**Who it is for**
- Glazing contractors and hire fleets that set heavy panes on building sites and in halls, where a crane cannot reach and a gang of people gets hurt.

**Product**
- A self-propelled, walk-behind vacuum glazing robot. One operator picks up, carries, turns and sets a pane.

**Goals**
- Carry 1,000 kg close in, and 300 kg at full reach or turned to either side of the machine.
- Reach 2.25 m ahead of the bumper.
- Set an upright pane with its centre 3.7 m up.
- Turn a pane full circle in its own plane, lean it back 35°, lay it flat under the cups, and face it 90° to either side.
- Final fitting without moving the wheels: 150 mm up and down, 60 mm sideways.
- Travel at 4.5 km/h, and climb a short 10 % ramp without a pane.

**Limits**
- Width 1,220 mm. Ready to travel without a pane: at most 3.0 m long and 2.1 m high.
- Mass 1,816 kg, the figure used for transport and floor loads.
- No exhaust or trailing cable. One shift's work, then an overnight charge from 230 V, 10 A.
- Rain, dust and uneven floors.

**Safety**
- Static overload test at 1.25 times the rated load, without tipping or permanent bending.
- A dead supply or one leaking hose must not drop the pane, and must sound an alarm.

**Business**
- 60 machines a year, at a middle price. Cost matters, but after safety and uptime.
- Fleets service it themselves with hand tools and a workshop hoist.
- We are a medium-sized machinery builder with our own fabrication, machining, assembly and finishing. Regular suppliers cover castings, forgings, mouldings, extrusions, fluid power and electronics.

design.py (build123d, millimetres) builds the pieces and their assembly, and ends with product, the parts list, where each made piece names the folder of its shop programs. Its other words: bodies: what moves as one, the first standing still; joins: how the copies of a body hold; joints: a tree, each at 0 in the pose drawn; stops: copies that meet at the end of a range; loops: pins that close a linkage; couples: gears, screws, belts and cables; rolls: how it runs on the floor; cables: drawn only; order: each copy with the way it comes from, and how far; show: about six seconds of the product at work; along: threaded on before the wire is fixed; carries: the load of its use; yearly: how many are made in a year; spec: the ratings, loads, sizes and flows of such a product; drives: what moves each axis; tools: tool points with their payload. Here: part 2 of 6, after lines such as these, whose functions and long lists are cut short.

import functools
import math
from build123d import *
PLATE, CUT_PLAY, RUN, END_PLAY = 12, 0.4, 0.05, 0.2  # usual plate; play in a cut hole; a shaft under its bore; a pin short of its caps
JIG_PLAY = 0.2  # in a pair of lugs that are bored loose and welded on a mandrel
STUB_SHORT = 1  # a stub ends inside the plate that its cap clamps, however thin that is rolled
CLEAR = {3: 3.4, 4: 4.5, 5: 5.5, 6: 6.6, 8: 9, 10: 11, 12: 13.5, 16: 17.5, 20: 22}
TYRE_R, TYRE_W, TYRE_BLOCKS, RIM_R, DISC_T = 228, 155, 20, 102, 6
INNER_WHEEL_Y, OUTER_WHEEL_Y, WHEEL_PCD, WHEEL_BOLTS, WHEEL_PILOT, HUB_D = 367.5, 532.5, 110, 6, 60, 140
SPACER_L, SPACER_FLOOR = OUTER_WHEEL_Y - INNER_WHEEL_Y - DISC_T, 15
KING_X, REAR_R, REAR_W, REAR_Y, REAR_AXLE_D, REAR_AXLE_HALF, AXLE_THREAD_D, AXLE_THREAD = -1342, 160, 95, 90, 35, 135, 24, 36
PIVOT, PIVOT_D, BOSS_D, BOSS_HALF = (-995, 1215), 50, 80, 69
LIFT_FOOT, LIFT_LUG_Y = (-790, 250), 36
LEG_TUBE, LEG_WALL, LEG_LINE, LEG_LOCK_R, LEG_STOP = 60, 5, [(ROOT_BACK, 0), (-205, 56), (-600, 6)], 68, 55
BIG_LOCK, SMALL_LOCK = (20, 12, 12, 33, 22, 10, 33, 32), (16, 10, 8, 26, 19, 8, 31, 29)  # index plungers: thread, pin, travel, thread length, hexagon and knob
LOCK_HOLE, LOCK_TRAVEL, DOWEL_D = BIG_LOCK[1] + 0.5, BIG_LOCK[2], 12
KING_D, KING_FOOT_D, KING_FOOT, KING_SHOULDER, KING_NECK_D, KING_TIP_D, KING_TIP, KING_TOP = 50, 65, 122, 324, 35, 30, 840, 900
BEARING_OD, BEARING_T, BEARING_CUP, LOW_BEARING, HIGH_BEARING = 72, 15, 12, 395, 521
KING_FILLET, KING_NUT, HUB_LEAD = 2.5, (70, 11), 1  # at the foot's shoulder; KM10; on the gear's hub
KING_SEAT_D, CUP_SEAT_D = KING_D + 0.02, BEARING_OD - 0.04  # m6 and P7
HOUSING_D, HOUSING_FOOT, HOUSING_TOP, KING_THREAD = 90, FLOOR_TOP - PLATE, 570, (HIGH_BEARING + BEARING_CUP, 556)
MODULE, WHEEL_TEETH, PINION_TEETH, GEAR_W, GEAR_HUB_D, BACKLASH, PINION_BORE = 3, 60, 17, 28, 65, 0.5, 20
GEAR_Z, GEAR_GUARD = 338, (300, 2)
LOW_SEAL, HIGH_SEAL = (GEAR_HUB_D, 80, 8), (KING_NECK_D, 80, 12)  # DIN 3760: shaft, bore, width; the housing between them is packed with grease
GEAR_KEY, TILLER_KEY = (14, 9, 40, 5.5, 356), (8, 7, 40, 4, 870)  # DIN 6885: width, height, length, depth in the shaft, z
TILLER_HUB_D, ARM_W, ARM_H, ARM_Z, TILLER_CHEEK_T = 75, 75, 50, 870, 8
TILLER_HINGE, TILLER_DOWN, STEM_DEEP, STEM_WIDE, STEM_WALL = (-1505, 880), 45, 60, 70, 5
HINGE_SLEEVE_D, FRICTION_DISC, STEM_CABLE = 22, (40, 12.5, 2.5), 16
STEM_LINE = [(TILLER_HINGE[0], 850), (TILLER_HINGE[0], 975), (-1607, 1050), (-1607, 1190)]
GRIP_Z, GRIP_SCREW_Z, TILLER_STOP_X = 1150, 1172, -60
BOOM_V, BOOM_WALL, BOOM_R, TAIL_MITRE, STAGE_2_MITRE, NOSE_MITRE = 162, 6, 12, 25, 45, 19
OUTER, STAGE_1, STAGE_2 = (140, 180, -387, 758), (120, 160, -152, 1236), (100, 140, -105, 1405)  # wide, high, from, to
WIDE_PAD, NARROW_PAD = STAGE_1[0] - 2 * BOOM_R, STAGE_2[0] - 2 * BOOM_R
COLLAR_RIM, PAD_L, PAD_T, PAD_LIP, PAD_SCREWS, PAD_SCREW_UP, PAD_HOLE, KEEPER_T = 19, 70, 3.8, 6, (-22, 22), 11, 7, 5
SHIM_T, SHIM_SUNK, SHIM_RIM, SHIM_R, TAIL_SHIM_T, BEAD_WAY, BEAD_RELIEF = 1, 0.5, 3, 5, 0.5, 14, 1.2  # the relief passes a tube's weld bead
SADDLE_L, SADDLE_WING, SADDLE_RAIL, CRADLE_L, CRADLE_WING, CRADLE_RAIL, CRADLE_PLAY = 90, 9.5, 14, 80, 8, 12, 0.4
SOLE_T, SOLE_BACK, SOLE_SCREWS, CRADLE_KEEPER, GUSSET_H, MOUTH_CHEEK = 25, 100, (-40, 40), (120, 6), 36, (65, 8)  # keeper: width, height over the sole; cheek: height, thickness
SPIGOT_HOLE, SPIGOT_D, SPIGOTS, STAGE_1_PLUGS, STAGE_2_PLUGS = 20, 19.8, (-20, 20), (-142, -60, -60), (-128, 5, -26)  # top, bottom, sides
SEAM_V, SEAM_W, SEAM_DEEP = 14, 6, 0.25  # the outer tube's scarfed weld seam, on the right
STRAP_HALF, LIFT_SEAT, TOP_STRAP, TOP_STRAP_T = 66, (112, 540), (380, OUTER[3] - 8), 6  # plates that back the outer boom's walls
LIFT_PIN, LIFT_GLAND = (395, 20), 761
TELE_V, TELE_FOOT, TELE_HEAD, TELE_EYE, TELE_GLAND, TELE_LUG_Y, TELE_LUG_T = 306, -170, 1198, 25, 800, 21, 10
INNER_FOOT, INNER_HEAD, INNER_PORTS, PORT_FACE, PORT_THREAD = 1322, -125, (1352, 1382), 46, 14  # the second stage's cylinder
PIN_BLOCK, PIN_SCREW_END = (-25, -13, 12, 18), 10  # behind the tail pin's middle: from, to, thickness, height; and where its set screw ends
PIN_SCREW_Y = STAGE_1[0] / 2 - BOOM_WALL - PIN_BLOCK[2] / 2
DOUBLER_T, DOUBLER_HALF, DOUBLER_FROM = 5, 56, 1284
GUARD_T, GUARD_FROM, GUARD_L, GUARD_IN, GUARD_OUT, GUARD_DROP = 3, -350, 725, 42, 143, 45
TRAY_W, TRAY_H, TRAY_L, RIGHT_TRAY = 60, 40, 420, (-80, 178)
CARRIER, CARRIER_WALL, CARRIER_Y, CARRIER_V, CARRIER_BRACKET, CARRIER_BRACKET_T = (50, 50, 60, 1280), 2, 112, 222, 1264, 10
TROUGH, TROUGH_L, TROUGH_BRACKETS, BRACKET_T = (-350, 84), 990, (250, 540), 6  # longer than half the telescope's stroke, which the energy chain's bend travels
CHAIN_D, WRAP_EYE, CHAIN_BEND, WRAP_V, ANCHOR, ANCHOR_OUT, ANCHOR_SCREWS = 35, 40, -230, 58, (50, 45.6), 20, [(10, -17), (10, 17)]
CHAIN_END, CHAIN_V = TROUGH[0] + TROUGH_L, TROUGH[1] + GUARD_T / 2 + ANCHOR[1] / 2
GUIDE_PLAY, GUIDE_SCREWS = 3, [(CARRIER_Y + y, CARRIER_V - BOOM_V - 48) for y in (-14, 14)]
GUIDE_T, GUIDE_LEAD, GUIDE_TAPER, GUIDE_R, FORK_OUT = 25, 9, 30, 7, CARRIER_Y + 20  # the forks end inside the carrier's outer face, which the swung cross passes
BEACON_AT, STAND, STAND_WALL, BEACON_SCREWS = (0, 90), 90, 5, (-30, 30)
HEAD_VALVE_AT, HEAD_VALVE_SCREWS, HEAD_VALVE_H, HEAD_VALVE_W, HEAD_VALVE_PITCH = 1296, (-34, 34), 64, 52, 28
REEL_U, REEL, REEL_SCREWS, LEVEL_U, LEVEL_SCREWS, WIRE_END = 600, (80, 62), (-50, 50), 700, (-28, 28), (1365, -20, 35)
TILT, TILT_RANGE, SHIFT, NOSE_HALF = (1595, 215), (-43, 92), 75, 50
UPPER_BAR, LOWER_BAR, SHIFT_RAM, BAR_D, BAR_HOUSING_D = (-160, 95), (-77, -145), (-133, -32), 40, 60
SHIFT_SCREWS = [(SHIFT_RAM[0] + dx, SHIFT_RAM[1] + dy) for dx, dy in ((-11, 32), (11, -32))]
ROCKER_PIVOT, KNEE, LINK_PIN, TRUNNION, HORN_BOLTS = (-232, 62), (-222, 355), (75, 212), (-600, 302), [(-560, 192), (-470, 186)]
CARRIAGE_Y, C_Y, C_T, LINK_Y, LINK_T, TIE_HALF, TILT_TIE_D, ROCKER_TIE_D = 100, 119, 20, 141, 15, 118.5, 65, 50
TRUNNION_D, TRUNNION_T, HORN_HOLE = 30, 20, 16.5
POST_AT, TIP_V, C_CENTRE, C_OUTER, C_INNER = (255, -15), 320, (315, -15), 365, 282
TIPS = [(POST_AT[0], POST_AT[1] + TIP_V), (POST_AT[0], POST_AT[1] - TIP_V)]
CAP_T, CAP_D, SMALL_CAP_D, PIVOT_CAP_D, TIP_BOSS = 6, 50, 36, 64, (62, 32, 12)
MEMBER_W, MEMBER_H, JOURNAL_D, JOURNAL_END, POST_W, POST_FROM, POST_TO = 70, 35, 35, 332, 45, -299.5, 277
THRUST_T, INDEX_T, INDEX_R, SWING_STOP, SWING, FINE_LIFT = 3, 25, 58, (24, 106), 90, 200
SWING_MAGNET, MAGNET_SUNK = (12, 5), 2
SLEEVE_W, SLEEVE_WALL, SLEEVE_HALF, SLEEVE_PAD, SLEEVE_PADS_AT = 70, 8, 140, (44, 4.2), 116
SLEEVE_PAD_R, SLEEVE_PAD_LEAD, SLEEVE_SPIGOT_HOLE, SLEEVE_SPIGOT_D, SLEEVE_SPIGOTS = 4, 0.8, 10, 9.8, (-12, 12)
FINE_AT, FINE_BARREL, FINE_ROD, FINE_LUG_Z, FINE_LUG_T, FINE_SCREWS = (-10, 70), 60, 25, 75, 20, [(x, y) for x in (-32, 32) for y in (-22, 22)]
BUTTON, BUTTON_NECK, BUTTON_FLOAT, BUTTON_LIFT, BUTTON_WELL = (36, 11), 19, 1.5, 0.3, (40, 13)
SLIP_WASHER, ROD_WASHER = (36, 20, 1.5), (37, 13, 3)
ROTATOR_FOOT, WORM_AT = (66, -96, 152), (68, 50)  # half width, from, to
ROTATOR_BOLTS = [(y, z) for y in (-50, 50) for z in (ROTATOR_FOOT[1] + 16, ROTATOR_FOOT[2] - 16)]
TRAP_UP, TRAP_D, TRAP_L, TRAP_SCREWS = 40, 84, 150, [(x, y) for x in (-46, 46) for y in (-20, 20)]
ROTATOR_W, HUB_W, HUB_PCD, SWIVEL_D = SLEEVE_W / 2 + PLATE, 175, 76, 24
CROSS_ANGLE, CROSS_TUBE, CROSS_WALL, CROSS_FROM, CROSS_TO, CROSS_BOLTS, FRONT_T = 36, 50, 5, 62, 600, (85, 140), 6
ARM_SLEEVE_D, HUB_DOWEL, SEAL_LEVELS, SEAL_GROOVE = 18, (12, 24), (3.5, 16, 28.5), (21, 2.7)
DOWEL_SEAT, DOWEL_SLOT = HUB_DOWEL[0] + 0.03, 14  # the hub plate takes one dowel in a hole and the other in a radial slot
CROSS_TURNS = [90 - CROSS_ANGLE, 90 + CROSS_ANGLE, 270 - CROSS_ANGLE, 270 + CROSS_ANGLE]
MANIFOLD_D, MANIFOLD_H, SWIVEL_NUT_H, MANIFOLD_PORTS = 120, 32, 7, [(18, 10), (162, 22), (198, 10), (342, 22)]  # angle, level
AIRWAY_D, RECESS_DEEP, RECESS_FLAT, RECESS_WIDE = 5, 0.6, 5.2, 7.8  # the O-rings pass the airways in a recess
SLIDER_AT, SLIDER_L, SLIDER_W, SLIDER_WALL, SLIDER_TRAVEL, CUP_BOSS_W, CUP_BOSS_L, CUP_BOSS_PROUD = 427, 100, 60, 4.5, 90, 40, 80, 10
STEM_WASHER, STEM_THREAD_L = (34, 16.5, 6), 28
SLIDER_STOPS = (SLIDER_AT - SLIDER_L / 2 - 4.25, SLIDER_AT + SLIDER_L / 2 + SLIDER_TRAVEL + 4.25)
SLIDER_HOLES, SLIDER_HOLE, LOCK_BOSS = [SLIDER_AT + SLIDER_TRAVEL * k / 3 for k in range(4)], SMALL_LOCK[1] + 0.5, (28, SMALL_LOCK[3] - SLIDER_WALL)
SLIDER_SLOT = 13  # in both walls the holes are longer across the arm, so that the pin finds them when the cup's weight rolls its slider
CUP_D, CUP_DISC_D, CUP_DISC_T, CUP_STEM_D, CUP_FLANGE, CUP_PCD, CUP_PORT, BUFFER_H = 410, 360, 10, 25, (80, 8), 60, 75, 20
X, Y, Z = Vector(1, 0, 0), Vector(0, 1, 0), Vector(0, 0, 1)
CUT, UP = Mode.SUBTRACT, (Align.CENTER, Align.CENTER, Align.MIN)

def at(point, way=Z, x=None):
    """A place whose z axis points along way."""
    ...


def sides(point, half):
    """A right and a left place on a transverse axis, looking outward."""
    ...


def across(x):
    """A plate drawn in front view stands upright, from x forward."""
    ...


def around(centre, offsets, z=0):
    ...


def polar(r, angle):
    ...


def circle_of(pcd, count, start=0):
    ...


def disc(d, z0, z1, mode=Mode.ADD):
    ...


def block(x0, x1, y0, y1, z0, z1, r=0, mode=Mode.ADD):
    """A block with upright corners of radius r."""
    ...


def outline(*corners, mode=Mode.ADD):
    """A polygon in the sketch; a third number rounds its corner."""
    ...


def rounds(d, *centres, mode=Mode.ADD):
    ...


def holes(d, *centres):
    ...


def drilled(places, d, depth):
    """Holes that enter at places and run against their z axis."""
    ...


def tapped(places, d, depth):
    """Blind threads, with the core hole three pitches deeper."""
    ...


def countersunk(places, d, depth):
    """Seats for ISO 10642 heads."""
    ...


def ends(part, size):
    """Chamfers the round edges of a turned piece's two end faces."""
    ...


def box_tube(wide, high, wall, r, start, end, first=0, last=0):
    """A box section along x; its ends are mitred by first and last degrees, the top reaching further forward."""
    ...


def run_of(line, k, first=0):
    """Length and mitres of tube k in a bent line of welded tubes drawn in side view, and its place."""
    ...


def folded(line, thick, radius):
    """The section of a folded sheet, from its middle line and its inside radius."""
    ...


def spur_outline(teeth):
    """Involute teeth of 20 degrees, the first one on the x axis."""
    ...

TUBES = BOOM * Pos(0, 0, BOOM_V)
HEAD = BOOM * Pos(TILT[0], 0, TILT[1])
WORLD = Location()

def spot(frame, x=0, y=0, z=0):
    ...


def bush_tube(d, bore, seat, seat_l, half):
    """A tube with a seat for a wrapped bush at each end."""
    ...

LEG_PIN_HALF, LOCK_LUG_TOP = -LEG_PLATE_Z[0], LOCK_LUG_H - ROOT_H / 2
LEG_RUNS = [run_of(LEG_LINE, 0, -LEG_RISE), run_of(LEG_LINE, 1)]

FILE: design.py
def make_leg_tube():
    with BuildPart() as part:
        add(box_tube(LEG_TUBE, LEG_TUBE, LEG_WALL, 2 * LEG_WALL, 0, *LEG_RUNS[1][:3]))
    return part.part


def make_leg_pin():
    return pin(TELE_EYE, LEG_PIN_HALF)


# ---------------------------------------------------------------- wheels, steering and tiller

def make_wheel_spacer():
    inner, outer = circle_of(WHEEL_PCD, WHEEL_BOLTS), circle_of(WHEEL_PCD, WHEEL_BOLTS, 180 / WHEEL_BOLTS)
    with BuildPart() as part:
        disc(HUB_D, 0, SPACER_L)
        disc(WHEEL_PILOT - 0.1, SPACER_L, SPACER_L + DISC_T + 2)
        disc(46, SPACER_L, SPACER_L + 28)
        disc(WHEEL_PILOT, 0, 12, CUT)
        disc(20, SPACER_L - 10, SPACER_L + 28, CUT)
        ends(part, 1)
        drilled([Pos(*p, SPACER_L) for p in inner], 20, SPACER_L - SPACER_FLOOR)
        drilled([Pos(*p, SPACER_FLOOR) for p in inner], CLEAR[12], SPACER_FLOOR)
        tapped([Pos(*p, SPACER_L) for p in outer], 12, 28)
    return part.part


def make_kingpin_housing():  # welded only between its seats: on top of the tail deck, and up both sides of its line on the rear bulkhead
    with BuildPart() as part:
        disc(HOUSING_D, HOUSING_FOOT, HOUSING_TOP)
        disc(BEARING_OD - 8, HOUSING_FOOT, HOUSING_TOP, CUT)
        disc(CUP_SEAT_D, HOUSING_FOOT, LOW_BEARING, CUT)
        disc(LOW_SEAL[1] - 0.04, HOUSING_FOOT, LOW_BEARING - BEARING_T, CUT)
        disc(CUP_SEAT_D, HIGH_BEARING, HOUSING_TOP, CUT)
        disc(HIGH_SEAL[1] - 0.04, KING_THREAD[0], HOUSING_TOP, CUT)
        ends(part, 0.8)
    return part.part


def make_kingpin():
    with BuildPart() as part:
        disc(KING_FOOT_D, KING_FOOT, KING_SHOULDER)
        disc(KING_SEAT_D, KING_SHOULDER, KING_THREAD[0])
        fillet(part.edges().filter_by(GeomType.CIRCLE).group_by(Axis.Z)[1].sort_by(SortBy.RADIUS)[0], KING_FILLET)
        disc(KING_D, *KING_THREAD)  # M50x1.5
        disc(KING_NECK_D, KING_THREAD[1], KING_TIP)
        disc(KING_TIP_D - 0.02, KING_TIP, KING_TOP - 2 * END_PLAY)
        ends(part, 1)
        tapped([Pos(0, 0, KING_TOP - 2 * END_PLAY)], 8, 22)
        drilled([at((0, KING_FOOT_D / 2, REAR_R), Y)], REAR_AXLE_D, KING_FOOT_D)
        for (wide, _, long, deep, z), d in ((GEAR_KEY, KING_D), (TILLER_KEY, KING_TIP_D)):
            with BuildSketch(Plane.YZ.offset(d / 2 - deep)):
                with Locations((0, z)):
                    SlotOverall(long, wide, rotation=90)
            extrude(amount=deep + 1, mode=CUT)
    return part.part


def make_rear_axle():  # pressed through the kingpin's foot
    with BuildPart() as part:
        disc(REAR_AXLE_D - RUN, -REAR_AXLE_HALF, REAR_AXLE_HALF)
        disc(REAR_AXLE_D + 0.04, -KING_FOOT_D / 2 + 3, KING_FOOT_D / 2 - 3)
        disc(AXLE_THREAD_D, -REAR_AXLE_HALF - AXLE_THREAD, REAR_AXLE_HALF + AXLE_THREAD)  # M24x1.5
        ends(part, 1.5)
    return part.part


def keyway_top(bore, key):
    return bore / 2 + key[1] - key[3] + 0.3


def keyway(bore, key, z0, z1):
    block(0, keyway_top(bore, key), -key[0] / 2, key[0] / 2, z0, z1, mode=CUT)


def make_steering_gear():
    low, high = KING_SHOULDER + GEAR_GUARD[1] - GEAR_Z, LOW_BEARING - BEARING_T - GEAR_Z
    with BuildPart() as part:
        extrude(spur_outline(WHEEL_TEETH), amount=GEAR_W, dir=Z)
        disc(GEAR_HUB_D, low, high)
        disc(KING_SEAT_D + 0.03, low, high, CUT)
        ends(part, HUB_LEAD)
        keyway(KING_D, GEAR_KEY, low, high)
    return part.part


def make_gear_guard():  # turns with the kingpin, and shuts the gears' case off from the tyres
    with BuildPart() as part:
        disc(GEAR_GUARD[0], 0, GEAR_GUARD[1])
        disc(KING_D + 2 * KING_FILLET + CUT_PLAY, 0, GEAR_GUARD[1], CUT)
    return part.part


PINION_KEY = (6, 6, 25, 3.5)


def make_steering_pinion():
    with BuildPart() as part:
        extrude(spur_outline(PINION_TEETH), amount=GEAR_W, dir=Z)
        disc(PINION_BORE, 0, GEAR_W, CUT)
        keyway(PINION_BORE, PINION_KEY, 0, GEAR_W)
    return part.part


def make_tiller_hub():
    with BuildPart() as part:
        disc(TILLER_HUB_D, KING_TIP, KING_TOP)
        disc(KING_TIP_D, KING_TIP, KING_TOP, CUT)
        ends(part, 0.8)
        keyway(KING_TIP_D, TILLER_KEY, KING_TIP, KING_TOP)
    return part.part


ARM_FROM, ARM_TO = TILLER_HINGE[0] + 46, KING_X - TILLER_HUB_D / 2


def make_tiller_arm():
    with BuildPart() as part:
        add(box_tube(ARM_W, ARM_H, 4, 8, ARM_FROM, ARM_TO))
    return part.part


def make_tiller_cheek():
    with BuildPart() as part:
        with BuildSketch():
            outline((-70, -38, 10), (KING_X + 12 - TILLER_HINGE[0], -38, 8), (KING_X + 12 - TILLER_HINGE[0], 12, 8), (62, 12, 15), (44, 72, 10), (-36, 72, 10), (-70, 25, 10))
            holes(12.3, (0, 0))
        extrude(amount=TILLER_CHEEK_T)
    return part.part


TILLER_STOP_H = 36
TILLER_STOP_TOP = (-TILLER_STOP_X * math.cos(math.radians(TILLER_DOWN)) - STEM_DEEP / 2) / math.sin(math.radians(TILLER_DOWN))


def make_tiller_stop():
    with BuildPart() as part:
        with BuildSketch():
            Rectangle(ARM_W, TILLER_STOP_H)
        extrude(amount=TILLER_CHEEK_T)
    return part.part


STEM_RUNS = [run_of(STEM_LINE, k) for k in range(3)]


def stem(k):
    return box_tube(STEM_WIDE, STEM_DEEP, STEM_WALL, 2 * STEM_WALL, 0, *STEM_RUNS[k][:3])


def make_stem_foot():
    with BuildPart() as part:
        add(stem(0))
        drilled([at((TILLER_HINGE[1] - STEM_LINE[0][1], STEM_WIDE / 2, 0), Y)], HINGE_SLEEVE_D, STEM_WIDE)
    return part.part


def spacer_sleeve(d, bore, long):
    """Welded through a tube, so that a screw clamps solid steel."""
    with BuildPart() as part:
        disc(d, -long / 2, long / 2)
        disc(bore, -long / 2, long / 2, CUT)
    return part.part


def make_hinge_sleeve():
    return spacer_sleeve(HINGE_SLEEVE_D, 12.2, STEM_WIDE)


def make_stem_crank():
    with BuildPart() as part:
        add(stem(1))
    return part.part


def make_stem_neck():
    with BuildPart() as part:
        add(stem(2))
        drilled([at((GRIP_SCREW_Z - STEM_LINE[2][1], STEM_WIDE / 2, 0), Y)], 5, STEM_WIDE)
    return part.part


# ---------------------------------------------------------------- pins and caps

def pin(d, half, stub_d=None, stub_l=0):
    """A pin tapped M8 at both ends for its caps; with stubs, a shaft on whose shoulders two plates are clamped."""
    end = half + stub_l - (STUB_SHORT if stub_d else END_PLAY)
    with BuildPart() as part:
        disc(d - RUN, -min(half, end), min(half, end))
        if stub_d:
            disc(stub_d - 0.02, -end, end)
        ends(part, 1)
        tapped([Pos(0, 0, end), at((0, 0, -end), -Z)], 8, 18)
    return part.part


def cap(d):
    with BuildPart() as part:
        disc(d, 0, CAP_T)
        chamfer(part.edges().sort_by(Axis.Z)[-1], 1.5)
        countersunk([Pos(0, 0, CAP_T)], 8, CAP_T)
    return part.part


def make_pin_cap():
    return cap(CAP_D)


def make_small_cap():
    return cap(SMALL_CAP_D)


def make_pivot_cap():
    return cap(PIVOT_CAP_D)


def make_pivot_pin():
    return pin(PIVOT_D, OUTER[0] / 2 + PLATE)


def make_lift_pin():
    return pin(BAR_D, LIFT_LUG_Y + PLATE)


def make_telescope_pin():
    return pin(TELE_EYE, TELE_LUG_Y + TELE_LUG_T)


def make_nose_pin():
    return pin(TELE_EYE, STAGE_2[0] / 2 + DOUBLER_T)


def make_tail_pin():  # slides through both walls of the first stage; a set screw locks it
    with BuildPart() as part:
        disc(TELE_EYE - RUN, -STAGE_1[0] / 2 - 2, STAGE_1[0] / 2 + 2)
        ends(part, 1)
        drilled([at((-TELE_EYE / 2, 0, -PIN_SCREW_Y), -X)], CLEAR[8], TELE_EYE / 2 - PIN_SCREW_END)
    return part.part


def make_pin_block():  # takes the tail pin's set screw; the key comes in from the open tail
    start, end, thick, high = PIN_BLOCK
    with BuildPart() as part:
        block(start, end, PIN_SCREW_Y - thick / 2, PIN_SCREW_Y + thick / 2, -high / 2, high / 2)
        drilled([at((start, PIN_SCREW_Y, 0), -X)], 8, end - start)
    return part.part


def make_guide_bar():
    return pin(BAR_D, CARRIAGE_Y + PLATE)


def make_tilt_shaft():
    return pin(40, C_Y, 30, C_T)


def make_rocker_shaft():
    return pin(30, C_Y, 25, C_T)


def make_knee_shaft():
    return pin(40, LINK_Y, 25, LINK_T)


def make_link_pin():
    end = LINK_Y + LINK_T - STUB_SHORT
    with BuildPart() as part:
        disc(44, C_Y - 5.5, C_Y - 0.5)
        disc(30 - RUN, C_Y - 0.5, LINK_Y)
        disc(25 - 0.02, LINK_Y, end)
        ends(part, 1)
        tapped([Pos(0, 0, end)], 8, 18)
    return part.part


# ---------------------------------------------------------------- boom

def faces_of(section, top_u, bottom_u, side_u, inset=0):
    """Places on the top, bottom, right and left of a boom tube, looking outward."""
    wide, high = section[0] / 2 - inset, section[1] / 2 - inset
    return [at((top_u, 0, high), Z), at((bottom_u, 0, -high), -Z), at((side_u, -wide, 0), -Y), at((side_u, wide, 0), Y)]


def mouth_pads(section):
    """Places of the top, right and left wear pads on the face of a tube's collar, at its inner edge."""
    top, _, right, left = faces_of(section, *[section[3] + PLATE] * 3, BOOM_WALL)
    return [top, right, left]


def chin(section):
    """The place on a sole's top where its tube ends."""
    return Pos(section[3], 0, -section[1] / 2)


def collar_half(section):
    return section[0] / 2 - BOOM_WALL + COLLAR_RIM


def sole_screws(u):
    return [at((u, y, -SOLE_T / 2), X) for y in SOLE_SCREWS]


def pad_screws(pad, u):
    return [pad * at((u, y, PAD_SCREW_UP), X) for y in PAD_SCREWS]


def spigots_of(pads):
    return [pad * Pos(u, 0) for pad in pads for u in SPIGOTS]


STAGE_1_PADS, STAGE_2_PADS = faces_of(STAGE_1, *STAGE_1_PLUGS), faces_of(STAGE_2, *STAGE_2_PLUGS)
REEL_PLACE, LEVEL_PLACE = at((REEL_U, 0, -OUTER[1] / 2), -Z), at((LEVEL_U, OUTER[0] / 2, 0), Y)
HEAD_VALVE_PLACE = Pos(HEAD_VALVE_AT, 0, STAGE_2[1] / 2)
UNIONS = [at((u, 0, -PORT_FACE), -Z, Y) for u in INNER_PORTS]


def make_outer_boom():
    with BuildPart() as part:
        add(box_tube(*OUTER[:2], BOOM_WALL, BOOM_R, *OUTER[2:], -TAIL_MITRE))
        block(OUTER[2] - OUTER[1], OUTER[3], -OUTER[0] / 2, SEAM_DEEP - OUTER[0] / 2, SEAM_V - SEAM_W / 2, SEAM_V + SEAM_W / 2, mode=CUT)
        drilled([*(REEL_PLACE * Pos(0, y) for y in REEL_SCREWS), *(LEVEL_PLACE * Pos(x, 0) for x in LEVEL_SCREWS)], 5, 2 * BOOM_WALL)
    return part.part


def make_first_stage():
    with BuildPart() as part:
        add(box_tube(*STAGE_1[:2], BOOM_WALL, BOOM_R, *STAGE_1[2:], -TAIL_MITRE))
        drilled(spigots_of(STAGE_1_PADS), SPIGOT_HOLE, 2 * BOOM_WALL)
        drilled([at((INNER_HEAD, STAGE_1[0] / 2, 0), Y)], TELE_EYE, STAGE_1[0])
    return part.part


def make_second_stage():
    with BuildPart() as part:
        add(box_tube(*STAGE_2[:2], BOOM_WALL, BOOM_R, *STAGE_2[2:], -STAGE_2_MITRE, -NOSE_MITRE))
        drilled([*spigots_of(STAGE_2_PADS), *(p * Pos(0, 0, STAGE_2[1] / 2 - PORT_FACE) for p in UNIONS)], SPIGOT_HOLE, 2 * BOOM_WALL)
        drilled([HEAD_VALVE_PLACE * Pos(0, y) for y in HEAD_VALVE_SCREWS], 6, 2 * BOOM_WALL)
        drilled([at((INNER_FOOT, STAGE_2[0] / 2, 0), Y)], TELE_EYE, STAGE_2[0])
    return part.part


def collar_sketch(section):
    """An arch that stands on the sole; the cradle lies between its legs."""
    out, inner, foot, roof = collar_half(section), section[0] / 2 - BOOM_WALL, -section[1] / 2, section[1] / 2 - BOOM_WALL
    half = [(inner, roof, BOOM_R - BOOM_WALL), (inner, foot), (out, foot), (out, roof + COLLAR_RIM, 20)]
    outline(*half, *[(-c[0], *c[1:]) for c in half[::-1]])
    holes(5, *[(p.position.Y, p.position.Z) for pad in mouth_pads(section) for p in pad_screws(pad, 0)])


def make_outer_collar():  # its ear takes the carrier's guide
    y, v = GUIDE_SCREWS[1]
    with BuildPart() as part:
        with BuildSketch():
            outline((OUTER[0] / 2, v - 30), (y + 12, v - 11, 10), (y + 12, v + 11, 6), (OUTER[0] / 2, v + 11))
            collar_sketch(OUTER)
            holes(6, *GUIDE_SCREWS)
        extrude(amount=PLATE)
    return part.part


def make_stage_collar():  # its fork guides the hose carrier
    v = CARRIER_V - BOOM_V
    with BuildPart() as part:
        with BuildSketch():
            outline((STAGE_1[0] / 2, v - 70), (FORK_OUT, v - 42, 8), (FORK_OUT, v + 42, 8), (STAGE_1[0] / 2, v + 42, 8))
            collar_sketch(STAGE_1)
            with Locations((CARRIER_Y, v)):
                RectangleRounded(CARRIER[0] + 2 * GUIDE_PLAY, CARRIER[1] + 2 * GUIDE_PLAY, GUIDE_R, mode=CUT)
        extrude(amount=PLATE)
    return part.part


def sole(section):
    """Carries the cradle ahead of the mouth, which lengthens the overlap of the tubes."""
    half, tube = collar_half(section), section[0] / 2
    with BuildPart() as part:
        with BuildSketch():
            outline((-SOLE_BACK, -tube - MOUTH_CHEEK[1], 4), (0, -half), (CRADLE_L, -half, 4), (CRADLE_L, half, 4), (0, half), (-SOLE_BACK, tube + MOUTH_CHEEK[1], 4))
        extrude(amount=SOLE_T)
        tapped([Pos(0, 0, SOLE_T) * p for p in sole_screws(CRADLE_L)], 10, 26)
    return part.part


def make_outer_sole():
    return sole(OUTER)


def make_stage_sole():
    return sole(STAGE_1)


def make_sole_gusset():
    with BuildPart() as part:
        with BuildSketch():
            outline((PLATE, 0), (CRADLE_L - 6, 0), (CRADLE_L - 6, 8), (PLATE + 6, GUSSET_H), (PLATE, GUSSET_H))
        extrude(amount=PLATE)
    return part.part


def make_mouth_cheek():  # hangs the outer sole on the tube's web
    high, thick = MOUTH_CHEEK
    with BuildPart() as part:
        with BuildSketch():
            with BuildLine():
                Polyline((6 - SOLE_BACK, 0), (0, 0), (0, high))
                TangentArc((0, high), (6 - SOLE_BACK, 0), tangent=(-1, 0))
            make_face()
        extrude(amount=thick)
    return part.part


def strap(start, end, thick):
    with BuildPart() as part:
        block(start, end, -STRAP_HALF, STRAP_HALF, 0, thick, 15)
    return part.part


def make_lift_seat():  # leads the lift lugs' push to the webs
    return strap(*LIFT_SEAT, PLATE)


def make_top_strap():  # lies over the first stage's saddle when it is run out
    return strap(*TOP_STRAP, TOP_STRAP_T)


GUIDE_HALF, GUIDE_TOP = CARRIER[0] / 2 + GUIDE_PLAY, CARRIER[1] / 2 + 2 * GUIDE_PLAY  # the top also passes the chain's screws
GUIDE_WAY = [(-2 * GUIDE_HALF, -GUIDE_HALF), (GUIDE_HALF, -GUIDE_HALF, GUIDE_R), (GUIDE_HALF, GUIDE_TOP, GUIDE_R), (-2 * GUIDE_HALF, GUIDE_TOP)]
GUIDE_DEEP = GUIDE_LEAD / math.tan(math.radians(GUIDE_TAPER))
GUIDE_HOLES = [(y - CARRIER_Y, z - CARRIER_V + BOOM_V) for y, z in GUIDE_SCREWS]


def make_carrier_guide():  # bears the energy chain's upper run when the stages are out; its funnel takes the carrier's tail in again
    rim = GUIDE_LEAD + 5
    with BuildPart() as part:
        block(1 - GUIDE_HALF, GUIDE_HALF + rim, GUIDE_HOLES[0][1] - 10, GUIDE_TOP + rim, 0, GUIDE_T, 3)
        with BuildSketch():
            outline(*GUIDE_WAY)
        extrude(amount=GUIDE_T, mode=CUT)
        with BuildSketch(Plane.XY.offset(GUIDE_T - GUIDE_DEEP)):
            outline(*GUIDE_WAY)
        extrude(amount=GUIDE_DEEP, taper=-GUIDE_TAPER, mode=CUT)
        drilled([Pos(*p, GUIDE_T) for p in GUIDE_HOLES], CLEAR[6], GUIDE_T)
    return part.part


def end_plate(section, mitre, thick, rim=0):
    with BuildPart() as part:
        with BuildSketch():
            RectangleRounded(section[0] + 2 * rim, round(section[1] / math.cos(math.radians(mitre))) + 2 * rim, BOOM_R + rim)
        extrude(amount=thick)
    return part.part


NOSE_PLATE_T = 10


def make_boom_end():
    return end_plate(OUTER, TAIL_MITRE, 5)


def make_nose_plate():  # its rim takes the fillet weld
    return end_plate(STAGE_2, NOSE_MITRE, NOSE_PLATE_T, 10)


def make_nose_doubler():  # thickens the tube's wall round the pin and at the nose plate
    lean = DOUBLER_HALF * math.tan(math.radians(NOSE_MITRE))
    with BuildPart() as part:
        with BuildSketch():
            outline((DOUBLER_FROM, -DOUBLER_HALF, 35), (STAGE_2[3] + lean, -DOUBLER_HALF), (STAGE_2[3] - lean, DOUBLER_HALF), (DOUBLER_FROM, DOUBLER_HALF, 35))
            holes(TELE_EYE, (INNER_FOOT, 0))
        extrude(amount=DOUBLER_T)
    return part.part


def make_boom_cheek():
    with BuildPart() as part:
        with BuildSketch():
            outline((-58, -56, 52), (46, -56, 48), (104, 85, 20), (104, 200, 20), (-78, 200, 20), (-78, 85, 20))
            holes(PIVOT_D + JIG_PLAY, (0, 0))
        extrude(amount=PLATE)
    return part.part


def make_lift_lug():
    top, (u, v) = BOOM_V - OUTER[1] / 2 - PLATE, LIFT_PIN
    with BuildPart() as part:
        with BuildSketch():
            outline((125, top), (125, top - 10, 6), (u + 46, v - 56, 46), (u + 60, top))
            holes(BAR_D + JIG_PLAY, LIFT_PIN)
        extrude(amount=PLATE)
    return part.part


def telescope_lug(section):
    low = BOOM_V + section[1] / 2 - TELE_V
    with BuildPart() as part:
        with BuildSketch():
            outline((-130, low), (36, low), (27, 27, 25), (-20, 27, 25))
            holes(TELE_EYE, (0, 0))
        extrude(amount=TELE_LUG_T)
    return part.part


def make_barrel_lug():
    return telescope_lug(OUTER)


def make_rod_lug():
    return telescope_lug(STAGE_1)


def shim_size(wide):
    return PAD_L - 2 * SHIM_RIM, wide - 2 * SHIM_RIM


def mouth_pad(wide):
    """Its shim lies in a pocket in its back; the holes in its lip leave room for a thicker one."""
    back = SHIM_SUNK - SHIM_T
    with BuildPart() as part:
        block(-PAD_L, PAD_LIP, -wide / 2, wide / 2, -PAD_T, back)
        block(0, PAD_LIP, -wide / 2, wide / 2, back, COLLAR_RIM)
        with BuildSketch(Plane.XY.offset(back)):
            with Locations((-PAD_L / 2, 0)):
                RectangleRounded(*shim_size(wide), SHIM_R)
        extrude(amount=-SHIM_SUNK, mode=CUT)
        drilled(pad_screws(WORLD, PAD_LIP), PAD_HOLE, PAD_LIP)
    return part.part


def shim(wide):
    with BuildPart() as part:
        with BuildSketch():
            RectangleRounded(*(size - CUT_PLAY for size in shim_size(wide)), SHIM_R)
        extrude(amount=SHIM_T)
    return part.part


def make_wide_shim():
    return shim(WIDE_PAD)


def make_narrow_shim():
    return shim(NARROW_PAD)


def make_wide_mouth_pad():
    return mouth_pad(WIDE_PAD)


def make_narrow_mouth_pad():
    return mouth_pad(NARROW_PAD)


def make_pad_keeper():  # holds a top or side pad in its mouth
    with BuildPart() as part:
        with BuildSketch():
            low = 0.8 - PAD_T
            with Locations((0, low)):
                RectangleRounded(NARROW_PAD, COLLAR_RIM - low, 3, align=(Align.CENTER, Align.MIN))
            holes(CLEAR[5], *[(y, PAD_SCREW_UP) for y in PAD_SCREWS])
        extrude(amount=KEEPER_T)
    return part.part


CRADLE_T = BOOM_WALL + PAD_T - SHIM_T


def cradle_size(section):
    return CRADLE_L - CRADLE_PLAY, section[0] - 2 * BOOM_WALL - 2 * CRADLE_PLAY


def cradle_pad(section, wide):
    """Shut in between the tube's end, the collar's legs and a keeper. Its two rails rise into the corners of the inner tube."""
    rise = BOOM_R - math.sqrt(BOOM_R ** 2 - CRADLE_WING ** 2)
    with BuildPart() as part:
        Box(*cradle_size(section), CRADLE_T + rise, align=UP)
        with BuildSketch(Plane.YZ):
            with Locations((0, CRADLE_T)):
                RectangleRounded(wide + 2 * BOOM_R, 4 * BOOM_R, BOOM_R, align=(Align.CENTER, Align.MIN))
                Rectangle(wide - 2 * CRADLE_RAIL, 2 * BEAD_RELIEF)
        extrude(amount=CRADLE_L, both=True, mode=CUT)
    return part.part


def make_wide_cradle_pad():
    return cradle_pad(OUTER, WIDE_PAD)


def make_narrow_cradle_pad():
    return cradle_pad(STAGE_1, NARROW_PAD)


def cradle_shim(section):
    with BuildPart() as part:
        with BuildSketch():
            RectangleRounded(*cradle_size(section), 2)
        extrude(amount=SHIM_T)
    return part.part


def make_wide_cradle_shim():
    return cradle_shim(OUTER)


def make_narrow_cradle_shim():
    return cradle_shim(STAGE_1)


def make_cradle_keeper():  # takes the drag on a cradle, and heels on the sole
    wide, above = CRADLE_KEEPER
    with BuildPart() as part:
        with BuildSketch():
            with Locations((0, -SOLE_T)):
                RectangleRounded(wide, SOLE_T + above, 3, align=(Align.CENTER, Align.MIN))
            holes(CLEAR[10], *[(y, -SOLE_T / 2) for y in SOLE_SCREWS])
        extrude(amount=PLATE)
    return part.part


def spigots():
    with Locations(*[(u, 0) for u in SPIGOTS]):
        disc(SPIGOT_D, 0.5 - BOOM_WALL, TAIL_SHIM_T)


def tail_pad(wide):
    """Located by two spigots, and shut in between the tubes."""
    with BuildPart() as part:
        block(-wide / 2, wide / 2, -wide / 2, wide / 2, TAIL_SHIM_T, PAD_T, 5)
        block(-wide / 2, wide / 2, -BEAD_WAY / 2, BEAD_WAY / 2, PAD_T - BEAD_RELIEF, PAD_T, mode=CUT)
        spigots()
    return part.part


def make_wide_tail_pad():
    return tail_pad(WIDE_PAD)


def make_narrow_tail_pad():
    return tail_pad(NARROW_PAD)


def tail_shim(wide):
    with BuildPart() as part:
        with BuildSketch():
            RectangleRounded(wide, wide, 5)
            holes(SPIGOT_HOLE + CUT_PLAY, *[(u, 0) for u in SPIGOTS])
        extrude(amount=TAIL_SHIM_T)
    return part.part


def make_wide_tail_shim():
    return tail_shim(WIDE_PAD)


def make_narrow_tail_shim():
    return tail_shim(NARROW_PAD)


def over_tube(wide, gap, mode=Mode.ADD):
    """The section of a tube under z = 0, grown by gap."""
    with Locations((0, gap)):
        RectangleRounded(wide + 2 * (BOOM_R + gap), 4 * BOOM_R, BOOM_R + gap, align=(Align.CENTER, Align.MAX), mode=mode)

def saddle_pad(wide):
    """Its wings sit on the corners of its own tube, and its two rails run beside the webs of the next."""
    half = wide / 2 + SADDLE_WING
    with BuildPart() as part:
        block(-SADDLE_L / 2, SADDLE_L / 2, -half, half, -BOOM_R, PAD_T)
        with BuildSketch(Plane.YZ):
            over_tube(wide, TAIL_SHIM_T)
            with Locations((0, PAD_T)):
                Rectangle(2 * (half - SADDLE_RAIL), 2 * BEAD_RELIEF)
        extrude(amount=SADDLE_L, both=True, mode=CUT)
        spigots()
    return part.part


def make_wide_saddle_pad():
    return saddle_pad(WIDE_PAD)


def make_narrow_saddle_pad():
    return saddle_pad(NARROW_PAD)


SHIM_WRAP = 50  # degrees


def saddle_shim(wide):
    """Its edges are rolled to the corners of the tube."""
    x, y = polar(2 * BOOM_R, 90 - SHIM_WRAP)
    with BuildPart() as part:
        with BuildSketch(Plane.YZ):
            over_tube(wide, TAIL_SHIM_T)
            over_tube(wide, 0, CUT)
            outline((-wide / 2, -BOOM_R), (wide / 2, -BOOM_R), (wide / 2 + x, y - BOOM_R), (-wide / 2 - x, y - BOOM_R), mode=Mode.INTERSECT)
        extrude(amount=SADDLE_L / 2, both=True)
        drilled([Pos(u, 0, TAIL_SHIM_T) for u in SPIGOTS], SPIGOT_HOLE + CUT_PLAY, 2 * TAIL_SHIM_T)
    return part.part


def make_wide_saddle_shim():
    return saddle_shim(WIDE_PAD)


def make_narrow_saddle_shim():
    return saddle_shim(NARROW_PAD)


GUARD_LINE = [(GUARD_IN, GUARD_T / 2), (GUARD_OUT, GUARD_T / 2), (GUARD_OUT, -GUARD_DROP)]
TRAY_LINE = [(GUARD_T / 2, TRAY_H), (GUARD_T / 2, 0), (TRAY_W, 0), (TRAY_W, TRAY_H)]


def make_hose_guard():
    with BuildPart() as part:
        extrude(folded(GUARD_LINE, GUARD_T, 2 * GUARD_T), amount=GUARD_L / 2, dir=Z, both=True)
    return part.part


def make_hose_tray():
    with BuildPart() as part:
        extrude(folded(TRAY_LINE, GUARD_T, GUARD_T), amount=TRAY_L / 2, dir=Z, both=True)
    return part.part


TRAY_Y = OUTER[0] / 2 + PLATE
FIXED_ANCHOR = Pos(CHAIN_END - ANCHOR[0] / 2, CARRIER_Y, CHAIN_V)
IN_CARRIER = Pos(CARRIER[2] - ANCHOR_OUT + ANCHOR[0] / 2, 0, (CARRIER[1] - ANCHOR[1]) / 2 - CARRIER_WALL) * Rot(180, 0, 0)  # screwed from above, so that the underside is smooth
MOVING_ANCHOR = Pos(0, CARRIER_Y, CARRIER_V) * IN_CARRIER
TROUGH_PLACE = Pos(TROUGH[0] + TROUGH_L / 2, TRAY_Y, TROUGH[1]) * across(0)


def anchor_screws(anchor, under):
    return [anchor * at((*p, -under), -Z) for p in ANCHOR_SCREWS]


def make_chain_trough():
    with BuildPart() as part:
        extrude(folded(TRAY_LINE, GUARD_T, GUARD_T), amount=TROUGH_L / 2, dir=Z, both=True)
        drilled(anchor_screws(TROUGH_PLACE.inverse() * FIXED_ANCHOR, ANCHOR[1] / 2 + GUARD_T), CLEAR[4], GUARD_T + 1)
    return part.part


def make_trough_bracket():  # the hoses to the chain's fixed end run through its eye
    wall, top, seat, low, out = OUTER[0] / 2, TROUGH[1] + TRAY_H, TROUGH[1] - GUARD_T / 2, WRAP_V - 30, CARRIER_Y + 30
    with BuildPart() as part:
        with BuildSketch():
            outline((wall, top), (wall, BOOM_V - OUTER[1] / 2 + BOOM_R), (CARRIER_Y - 28, low, 24), (out, low, 24), (out, seat), (TRAY_Y, seat), (TRAY_Y, top))
            holes(WRAP_EYE, (CARRIER_Y, WRAP_V))
        extrude(amount=BRACKET_T)
    return part.part


def make_wire_anchor():  # for the length sensor's wire
    top = BOOM_V - STAGE_2[1] / 2 - WIRE_END[2]
    with BuildPart() as part:
        with BuildSketch():
            outline((-14, top), (-8, -8, 6), (8, -8, 6), (14, top))
            holes(6, (0, 0))
        extrude(amount=BRACKET_T)
    return part.part


def make_hose_carrier():
    with BuildPart() as part:
        add(box_tube(*CARRIER[:2], CARRIER_WALL, 2 * CARRIER_WALL, *CARRIER[2:]))
        drilled(anchor_screws(IN_CARRIER, ANCHOR[1] / 2 + CARRIER_WALL), CLEAR[4], 2 * CARRIER_WALL)
    return part.part


def make_carrier_bracket():
    v = CARRIER_V - BOOM_V
    with BuildPart() as part:
        with BuildSketch():
            outline((STAGE_2[0] / 2, v - 27), (CARRIER_Y - 36, v - 27), (CARRIER_Y - 26, v - 36), (FORK_OUT, v - 36, 6), (FORK_OUT, v + 36, 6), (CARRIER_Y - 36, v + 36, 10), (STAGE_2[0] / 2, v + 4))
            with Locations((CARRIER_Y, v)):
                RectangleRounded(CARRIER[0] + CUT_PLAY, CARRIER[1] + CUT_PLAY, 4, mode=CUT)
        extrude(amount=CARRIER_BRACKET_T)
    return part.part


def make_beacon_stand():
    with BuildPart() as part:
        add(box_tube(STAND, STAND, STAND_WALL, 2 * STAND_WALL, -STAND / 2, STAND / 2))
        drilled([Pos(x, 0, STAND / 2) for x in BEACON_SCREWS], 5, 2 * STAND_WALL)
        drilled([Pos(0, 0, STAND / 2)], 12, 2 * STAND_WALL)
    return part.part


# ---------------------------------------------------------------- nose, side-shift carriage and tilt linkage

NOSE_FACE = TUBES * Pos(STAGE_2[3], 0, 0) * Rot(0, -NOSE_MITRE, 0)


def make_nose_cheek():
    top, low = (spot(HEAD.inverse() * NOSE_FACE, NOSE_PLATE_T, 0, z) for z in (72, -72))
    (ux, uy), (lx, ly) = UPPER_BAR, LOWER_BAR
    with BuildPart() as part:
        with BuildSketch():
            outline((top.X, top.Z), (low.X, low.Z), (lx - 30, ly - 46, 36), (lx + 56, ly - 38, 36), (ux + 28, uy + 44, 36), (ux - 42, uy + 40, 34))
            holes(BAR_HOUSING_D + CUT_PLAY, UPPER_BAR, LOWER_BAR)
            holes(43, SHIFT_RAM)
            holes(8, *SHIFT_SCREWS)
        extrude(amount=PLATE)
    return part.part


def make_bar_housing():  # bored right through once the nose is welded
    with BuildPart() as part:
        disc(BAR_HOUSING_D, -NOSE_HALF - 4, NOSE_HALF + 4)
        disc(BAR_D + 4, -NOSE_HALF - 4, NOSE_HALF + 4, CUT)
        ends(part, 0.8)
    return part.part


def carriage_plate(ram_hole):
    with BuildPart() as part:
        with BuildSketch():
            outline((-110, -190, 38), (-22, -182, 36), (64, -30, 58), (54, 54, 56), (-42, 76, 30), (-62, 150, 8), (-165, 154, 120), (-300, 214, 300), (-440, 234, 400), (-600, 232, 38), (-600, 148, 38),
                    (-400, 134, 200), (-280, 72, 60), (-268, 16, 36), (-182, 14, 20), (-168, -48, 40), (-124, -100, 40))
            holes(TILT_TIE_D + CUT_PLAY, (0, 0))
            holes(ROCKER_TIE_D + CUT_PLAY, ROCKER_PIVOT)
            holes(BAR_D, UPPER_BAR, LOWER_BAR)
            holes(HORN_HOLE, *HORN_BOLTS)
            holes(ram_hole, SHIFT_RAM)
        extrude(amount=PLATE)
    return part.part


def make_right_carriage_plate():  # the side-shift cylinder's rod is screwed to it
    return carriage_plate(CLEAR[8])


def make_left_carriage_plate():  # the side-shift cylinder's barrel passes through it
    return carriage_plate(45)


def make_tilt_tie():
    return bush_tube(TILT_TIE_D, 42, 44, 30, TIE_HALF)


def make_rocker_tie():
    return bush_tube(ROCKER_TIE_D, 32, 34, 30, TIE_HALF)


def make_trunnion_plate():
    (u, v), (rear, front) = TRUNNION, HORN_BOLTS
    with BuildPart() as part:
        with BuildSketch():
            outline((u - 42, v + 24, 30), (rear[0] - 24, rear[1] - 26, 20), (front[0] + 46, front[1] - 26, 20), (u + 18, v + 42, 30))
            holes(TRUNNION_D + 4, TRUNNION)
            holes(16, *HORN_BOLTS)
        extrude(amount=TRUNNION_T)
    return part.part


def make_rocker():
    with BuildPart() as part:
        with BuildSketch():
            with BuildLine(mode=Mode.PRIVATE) as spine:
                SagittaArc(ROCKER_PIVOT, KNEE, 26)
            SlotArc(spine.edge(), 58)
            rounds(72, ROCKER_PIVOT)
            rounds(76, KNEE)
            holes(25, ROCKER_PIVOT)
            holes(44, KNEE)
        extrude(amount=C_T)
    return part.part


def make_tilt_link():
    spare = (LINK_PIN[0] - 22, LINK_PIN[1] + 47)
    with BuildPart() as part:
        with BuildSketch():
            with BuildLine(mode=Mode.PRIVATE) as spine:
                SagittaArc(KNEE, LINK_PIN, 44)
            SlotArc(spine.edge(), 62)
            rounds(76, KNEE, LINK_PIN)
            rounds(62, spare)
            holes(25, KNEE, LINK_PIN)
            holes(14, spare)
        extrude(amount=LINK_T)
    return part.part


def make_c_plate():
    with BuildPart() as part:
        with BuildSketch():
            rounds(2 * C_OUTER, C_CENTRE)
            holes(2 * C_INNER, C_CENTRE)
            with Locations((POST_AT[0], 0)):
                Rectangle(2 * C_OUTER, 3 * C_OUTER, align=(Align.MIN, Align.CENTER), mode=CUT)
            rounds(116, (0, 0))
            rounds(92, *TIPS)
            with Locations(*TIPS):
                RectangleRounded(56, 120, 16)
            holes(30, (0, 0))
            holes(34, LINK_PIN)
            holes(20.5, *TIPS)
        extrude(amount=C_T)
    return part.part


def make_tip_boss():
    with BuildPart() as part:
        disc(TIP_BOSS[0], 0, TIP_BOSS[2])
        disc(TIP_BOSS[1], 0, TIP_BOSS[2], CUT)
        ends(part, 1.5)
    return part.part


# ---------------------------------------------------------------- post, fine lift and cross

def cross_member():
    with BuildPart() as part:
        block(-MEMBER_W / 2, MEMBER_W / 2, -C_Y, C_Y, -MEMBER_H / 2, MEMBER_H / 2)
        drilled([Pos(0, 0, MEMBER_H / 2)], JOURNAL_D + 4, MEMBER_H)
        tapped(sides((0, 0), C_Y), 20, 29)
    return part.part


def make_lower_member():
    return cross_member()


def make_upper_member():
    with BuildPart() as part:
        add(cross_member())
        drilled([Pos(0, -INDEX_R, MEMBER_H / 2)], 20, MEMBER_H)  # M20x1.5 for the index plunger
        drilled([Pos(*SWING_STOP, MEMBER_H / 2)], DOWEL_D, MEMBER_H)
        tapped([Pos(0, y, MEMBER_H / 2) for y in LEVEL_SCREWS], 5, 10)
    return part.part


def make_head_post():  # bright square bar, with both journals turned on it
    with BuildPart() as part:
        block(-POST_W / 2, POST_W / 2, -POST_W / 2, POST_W / 2, POST_FROM, POST_TO)
        disc(JOURNAL_D - RUN, -JOURNAL_END, JOURNAL_END)
        ends(part, 1)
        drilled([Pos(0, 0, JOURNAL_END)], SWING_MAGNET[0] + 0.1, MAGNET_SUNK)
    return part.part


def make_thrust_washer():
    with BuildPart() as part:
        disc(55, 0, THRUST_T)
        disc(JOURNAL_D + 0.5, 0, THRUST_T, CUT)
    return part.part


def make_index_plate():  # its two shoulders meet the stop dowel at the ends of the swing
    turn = math.degrees(math.atan2(SWING_STOP[1], SWING_STOP[0])) - SWING
    with BuildPart() as part:
        with BuildSketch():
            Circle(116)
            with Locations(Rot(0, 0, turn) * Pos(0, -DOWEL_D / 2)):
                Rectangle(260, 130, align=(Align.CENTER, Align.MIN), mode=CUT)
            Circle(101)
            holes(JOURNAL_D + CUT_PLAY, (0, 0))
            holes(LOCK_HOLE, *[polar(INDEX_R, a - 90) for a in (-SWING, 0, SWING)])
            holes(BUTTON_NECK + 2 * BUTTON_FLOAT, FINE_AT)
        extrude(amount=INDEX_T)
        drilled([Pos(*FINE_AT, INDEX_T)], *BUTTON_WELL)
    return part.part


BUTTON_SEAT = POST_TO + INDEX_T - BUTTON_WELL[1] + SLIP_WASHER[2]
NECK_L = BUTTON_SEAT - POST_TO + BUTTON_LIFT


def make_rod_button():
    with BuildPart() as part:
        disc(BUTTON[0], 0, BUTTON[1])
        disc(BUTTON_NECK, -NECK_L, 0)
        ends(part, 0.5)
        countersunk([Pos(0, 0, BUTTON[1])], 12, BUTTON[1] + NECK_L)
    return part.part


SLEEVE_PADS = [p for s in (1, -1) for p in faces_of((SLEEVE_W, SLEEVE_W), *[s * SLEEVE_PADS_AT] * 3)]


def make_lift_sleeve():
    with BuildPart() as part:
        add(box_tube(SLEEVE_W, SLEEVE_W, SLEEVE_WALL, 12, -SLEEVE_HALF, SLEEVE_HALF))
        drilled([Pos(TRAP_UP + x, y, SLEEVE_W / 2) for x, y in TRAP_SCREWS], 5, 2 * SLEEVE_WALL)
        drilled([pad * Pos(0, v) for pad in SLEEVE_PADS for v in SLEEVE_SPIGOTS], SLEEVE_SPIGOT_HOLE, 2 * SLEEVE_WALL)
    return part.part


def make_sleeve_pad():  # square, to bear beside the sleeve's corners; shut in between sleeve and post, and faced to suit them
    half = SLEEVE_PAD[0] / 2
    with BuildPart() as part:
        block(-half, half, -half, half, 0, SLEEVE_PAD[1], SLEEVE_PAD_R)
        chamfer(part.edges().group_by(Axis.Z)[-1], SLEEVE_PAD_LEAD)
        with Locations(*[(0, v) for v in SLEEVE_SPIGOTS]):
            disc(SLEEVE_SPIGOT_D, 0.5 - SLEEVE_WALL, 0)
    return part.part


def make_sleeve_lug():
    with BuildPart() as part:
        with BuildSketch():
            half = SLEEVE_W / 2
            rear, out = 2 * FINE_AT[0] - half, FINE_AT[1] + 42
            outline((rear, half, 6), (half, half), (half, out, 16), (rear, out, 16))
            holes(FINE_BARREL + 1, FINE_AT)
            holes(8, *around(FINE_AT, FINE_SCREWS))
        extrude(amount=FINE_LUG_T)
    return part.part


def make_rotator_plate():
    half, low, high = ROTATOR_FOOT
    with BuildPart() as part:
        with BuildSketch():
            with Locations((0, (low + high) / 2)):
                RectangleRounded(2 * half + 4, high - low + 4, 16)
            holes(12, *ROTATOR_BOLTS)
        extrude(amount=PLATE)
    return part.part


ARM_BOLTS = [polar(r, a) for a in CROSS_TURNS for r in CROSS_BOLTS]
HUB_BOLTS, HUB_DOWELS = circle_of(HUB_PCD, 6), circle_of(HUB_PCD, 2, 90)


def star(middle):
    Circle(middle)
    for a in CROSS_TURNS:
        with Locations(Rot(0, 0, a)):
            RectangleRounded(CROSS_BOLTS[1] + 20, CROSS_TUBE - 4, 12, align=(Align.MIN, Align.CENTER))
    holes(SWIVEL_D + CUT_PLAY, (0, 0))


def make_rear_hub_plate():
    with BuildPart() as part:
        with BuildSketch():
            star(85)
            holes(CLEAR[10], *HUB_BOLTS)
            holes(10, *ARM_BOLTS)  # M10
            holes(DOWEL_SEAT, HUB_DOWELS[0])
            with Locations(HUB_DOWELS[1]):
                SlotOverall(DOWEL_SLOT, DOWEL_SEAT, rotation=90, mode=CUT)
        extrude(amount=PLATE)
    return part.part


def make_front_hub_plate():
    with BuildPart() as part:
        with BuildSketch():
            star(70)
            holes(CLEAR[10], *ARM_BOLTS)
        extrude(amount=FRONT_T)
    return part.part


PORTS = [Rot(0, 0, a) * at((MANIFOLD_D / 2, 0, z), X) for a, z in MANIFOLD_PORTS]


def recess(level):
    bore, floor = SWIVEL_D / 2, SWIVEL_D / 2 + RECESS_DEEP
    return [(bore, level - RECESS_WIDE / 2), (floor, level - RECESS_FLAT / 2), (floor, level + RECESS_FLAT / 2), (bore, level + RECESS_WIDE / 2)]


def make_vacuum_manifold():  # each level joins one channel of the rotator's stem to a diagonal pair of cups
    with BuildPart() as part:
        disc(MANIFOLD_D, 0, MANIFOLD_H)
        disc(SWIVEL_D, 0, MANIFOLD_H, CUT)
        ends(part, 1.5)
        with BuildSketch(Plane.XZ):
            for _, level in MANIFOLD_PORTS[:2]:
                outline((0, level - RECESS_WIDE / 2), *recess(level), (0, level + RECESS_WIDE / 2))
        revolve(axis=Axis.Z, mode=CUT)
        drilled(PORTS, 10, 14)  # M10x1
        drilled(PORTS, 9, 17)
        drilled(PORTS, AIRWAY_D, MANIFOLD_D / 2)
    return part.part


def make_cross_arm():
    with BuildPart() as part:
        add(box_tube(CROSS_TUBE, CROSS_TUBE, CROSS_WALL, 2 * CROSS_WALL, CROSS_FROM, CROSS_TO))
        drilled([Pos(r, 0, CROSS_TUBE / 2) for r in CROSS_BOLTS], ARM_SLEEVE_D, CROSS_TUBE)
        with BuildSketch(Plane.XZ):
            with Locations(*[(r, 0) for r in SLIDER_HOLES]):
                SlotOverall(SLIDER_SLOT, SLIDER_HOLE, rotation=90)
        extrude(amount=CROSS_TUBE / 2, both=True, mode=CUT)
        drilled([Pos(r, 0, CROSS_TUBE / 2) for r in SLIDER_STOPS], 5, 2 * CROSS_WALL)
    return part.part


def make_arm_sleeve():
    return spacer_sleeve(ARM_SLEEVE_D, CLEAR[10], CROSS_TUBE)


def make_lock_boss():  # M16x1.5 for the index plunger
    return spacer_sleeve(LOCK_BOSS[0], SMALL_LOCK[0], LOCK_BOSS[1])


def make_cup_slider():
    with BuildPart() as part:
        add(box_tube(SLIDER_W, SLIDER_W, SLIDER_WALL, 2 * SLIDER_WALL, -SLIDER_L / 2, SLIDER_L / 2))
        drilled([at((0, -SLIDER_W / 2, 0), -Y)], CLEAR[16], 2 * SLIDER_WALL)
    return part.part


STEM_SLOT, STEM_SLOT_UP = (20, 10, 3.5), CUP_BOSS_W / 2  # a set screw runs in it, so that the cup floats but does not turn


def make_cup_boss():
    with BuildPart() as part:
        Box(CUP_BOSS_L, CUP_BOSS_W, CUP_BOSS_W)
        drilled([Pos(0, 0, CUP_BOSS_W / 2)], CUP_STEM_D, CUP_BOSS_W)
        drilled([at((0, CUP_BOSS_W / 2, 0), Y)], 8, CUP_BOSS_W / 2)
    return part.part


CUP_SHOULDER = -CUP_FLANGE[1] - BUFFER_H - CUP_BOSS_W
CUP_SCREWS = circle_of(CUP_PCD, 4, 45)


def make_cup_stem():
    with BuildPart() as part:
        disc(CUP_FLANGE[0], -CUP_FLANGE[1], 0)
        disc(CUP_STEM_D - 2 * RUN, CUP_SHOULDER + 4, 0)  # ends short, so that the nut squeezes the buffer
        disc(16, CUP_SHOULDER - STEM_THREAD_L, 0)  # M16
        ends(part, 1.2)
        drilled([Pos(*p) for p in CUP_SCREWS], CLEAR[8], CUP_FLANGE[1])
        with BuildSketch(Plane.XZ.offset(-CUP_STEM_D / 2)):
            with Locations((0, CUP_SHOULDER + STEM_SLOT_UP)):
                SlotOverall(*STEM_SLOT[:2], rotation=90)
        extrude(amount=STEM_SLOT[2], mode=CUT)
    return part.part


def make_stem_washer():  # the cup hangs on it
    with BuildPart() as part:
        disc(STEM_WASHER[0], 0, STEM_WASHER[2])
        disc(STEM_WASHER[1], 0, STEM_WASHER[2], CUT)
        ends(part, 0.5)
    return part.part
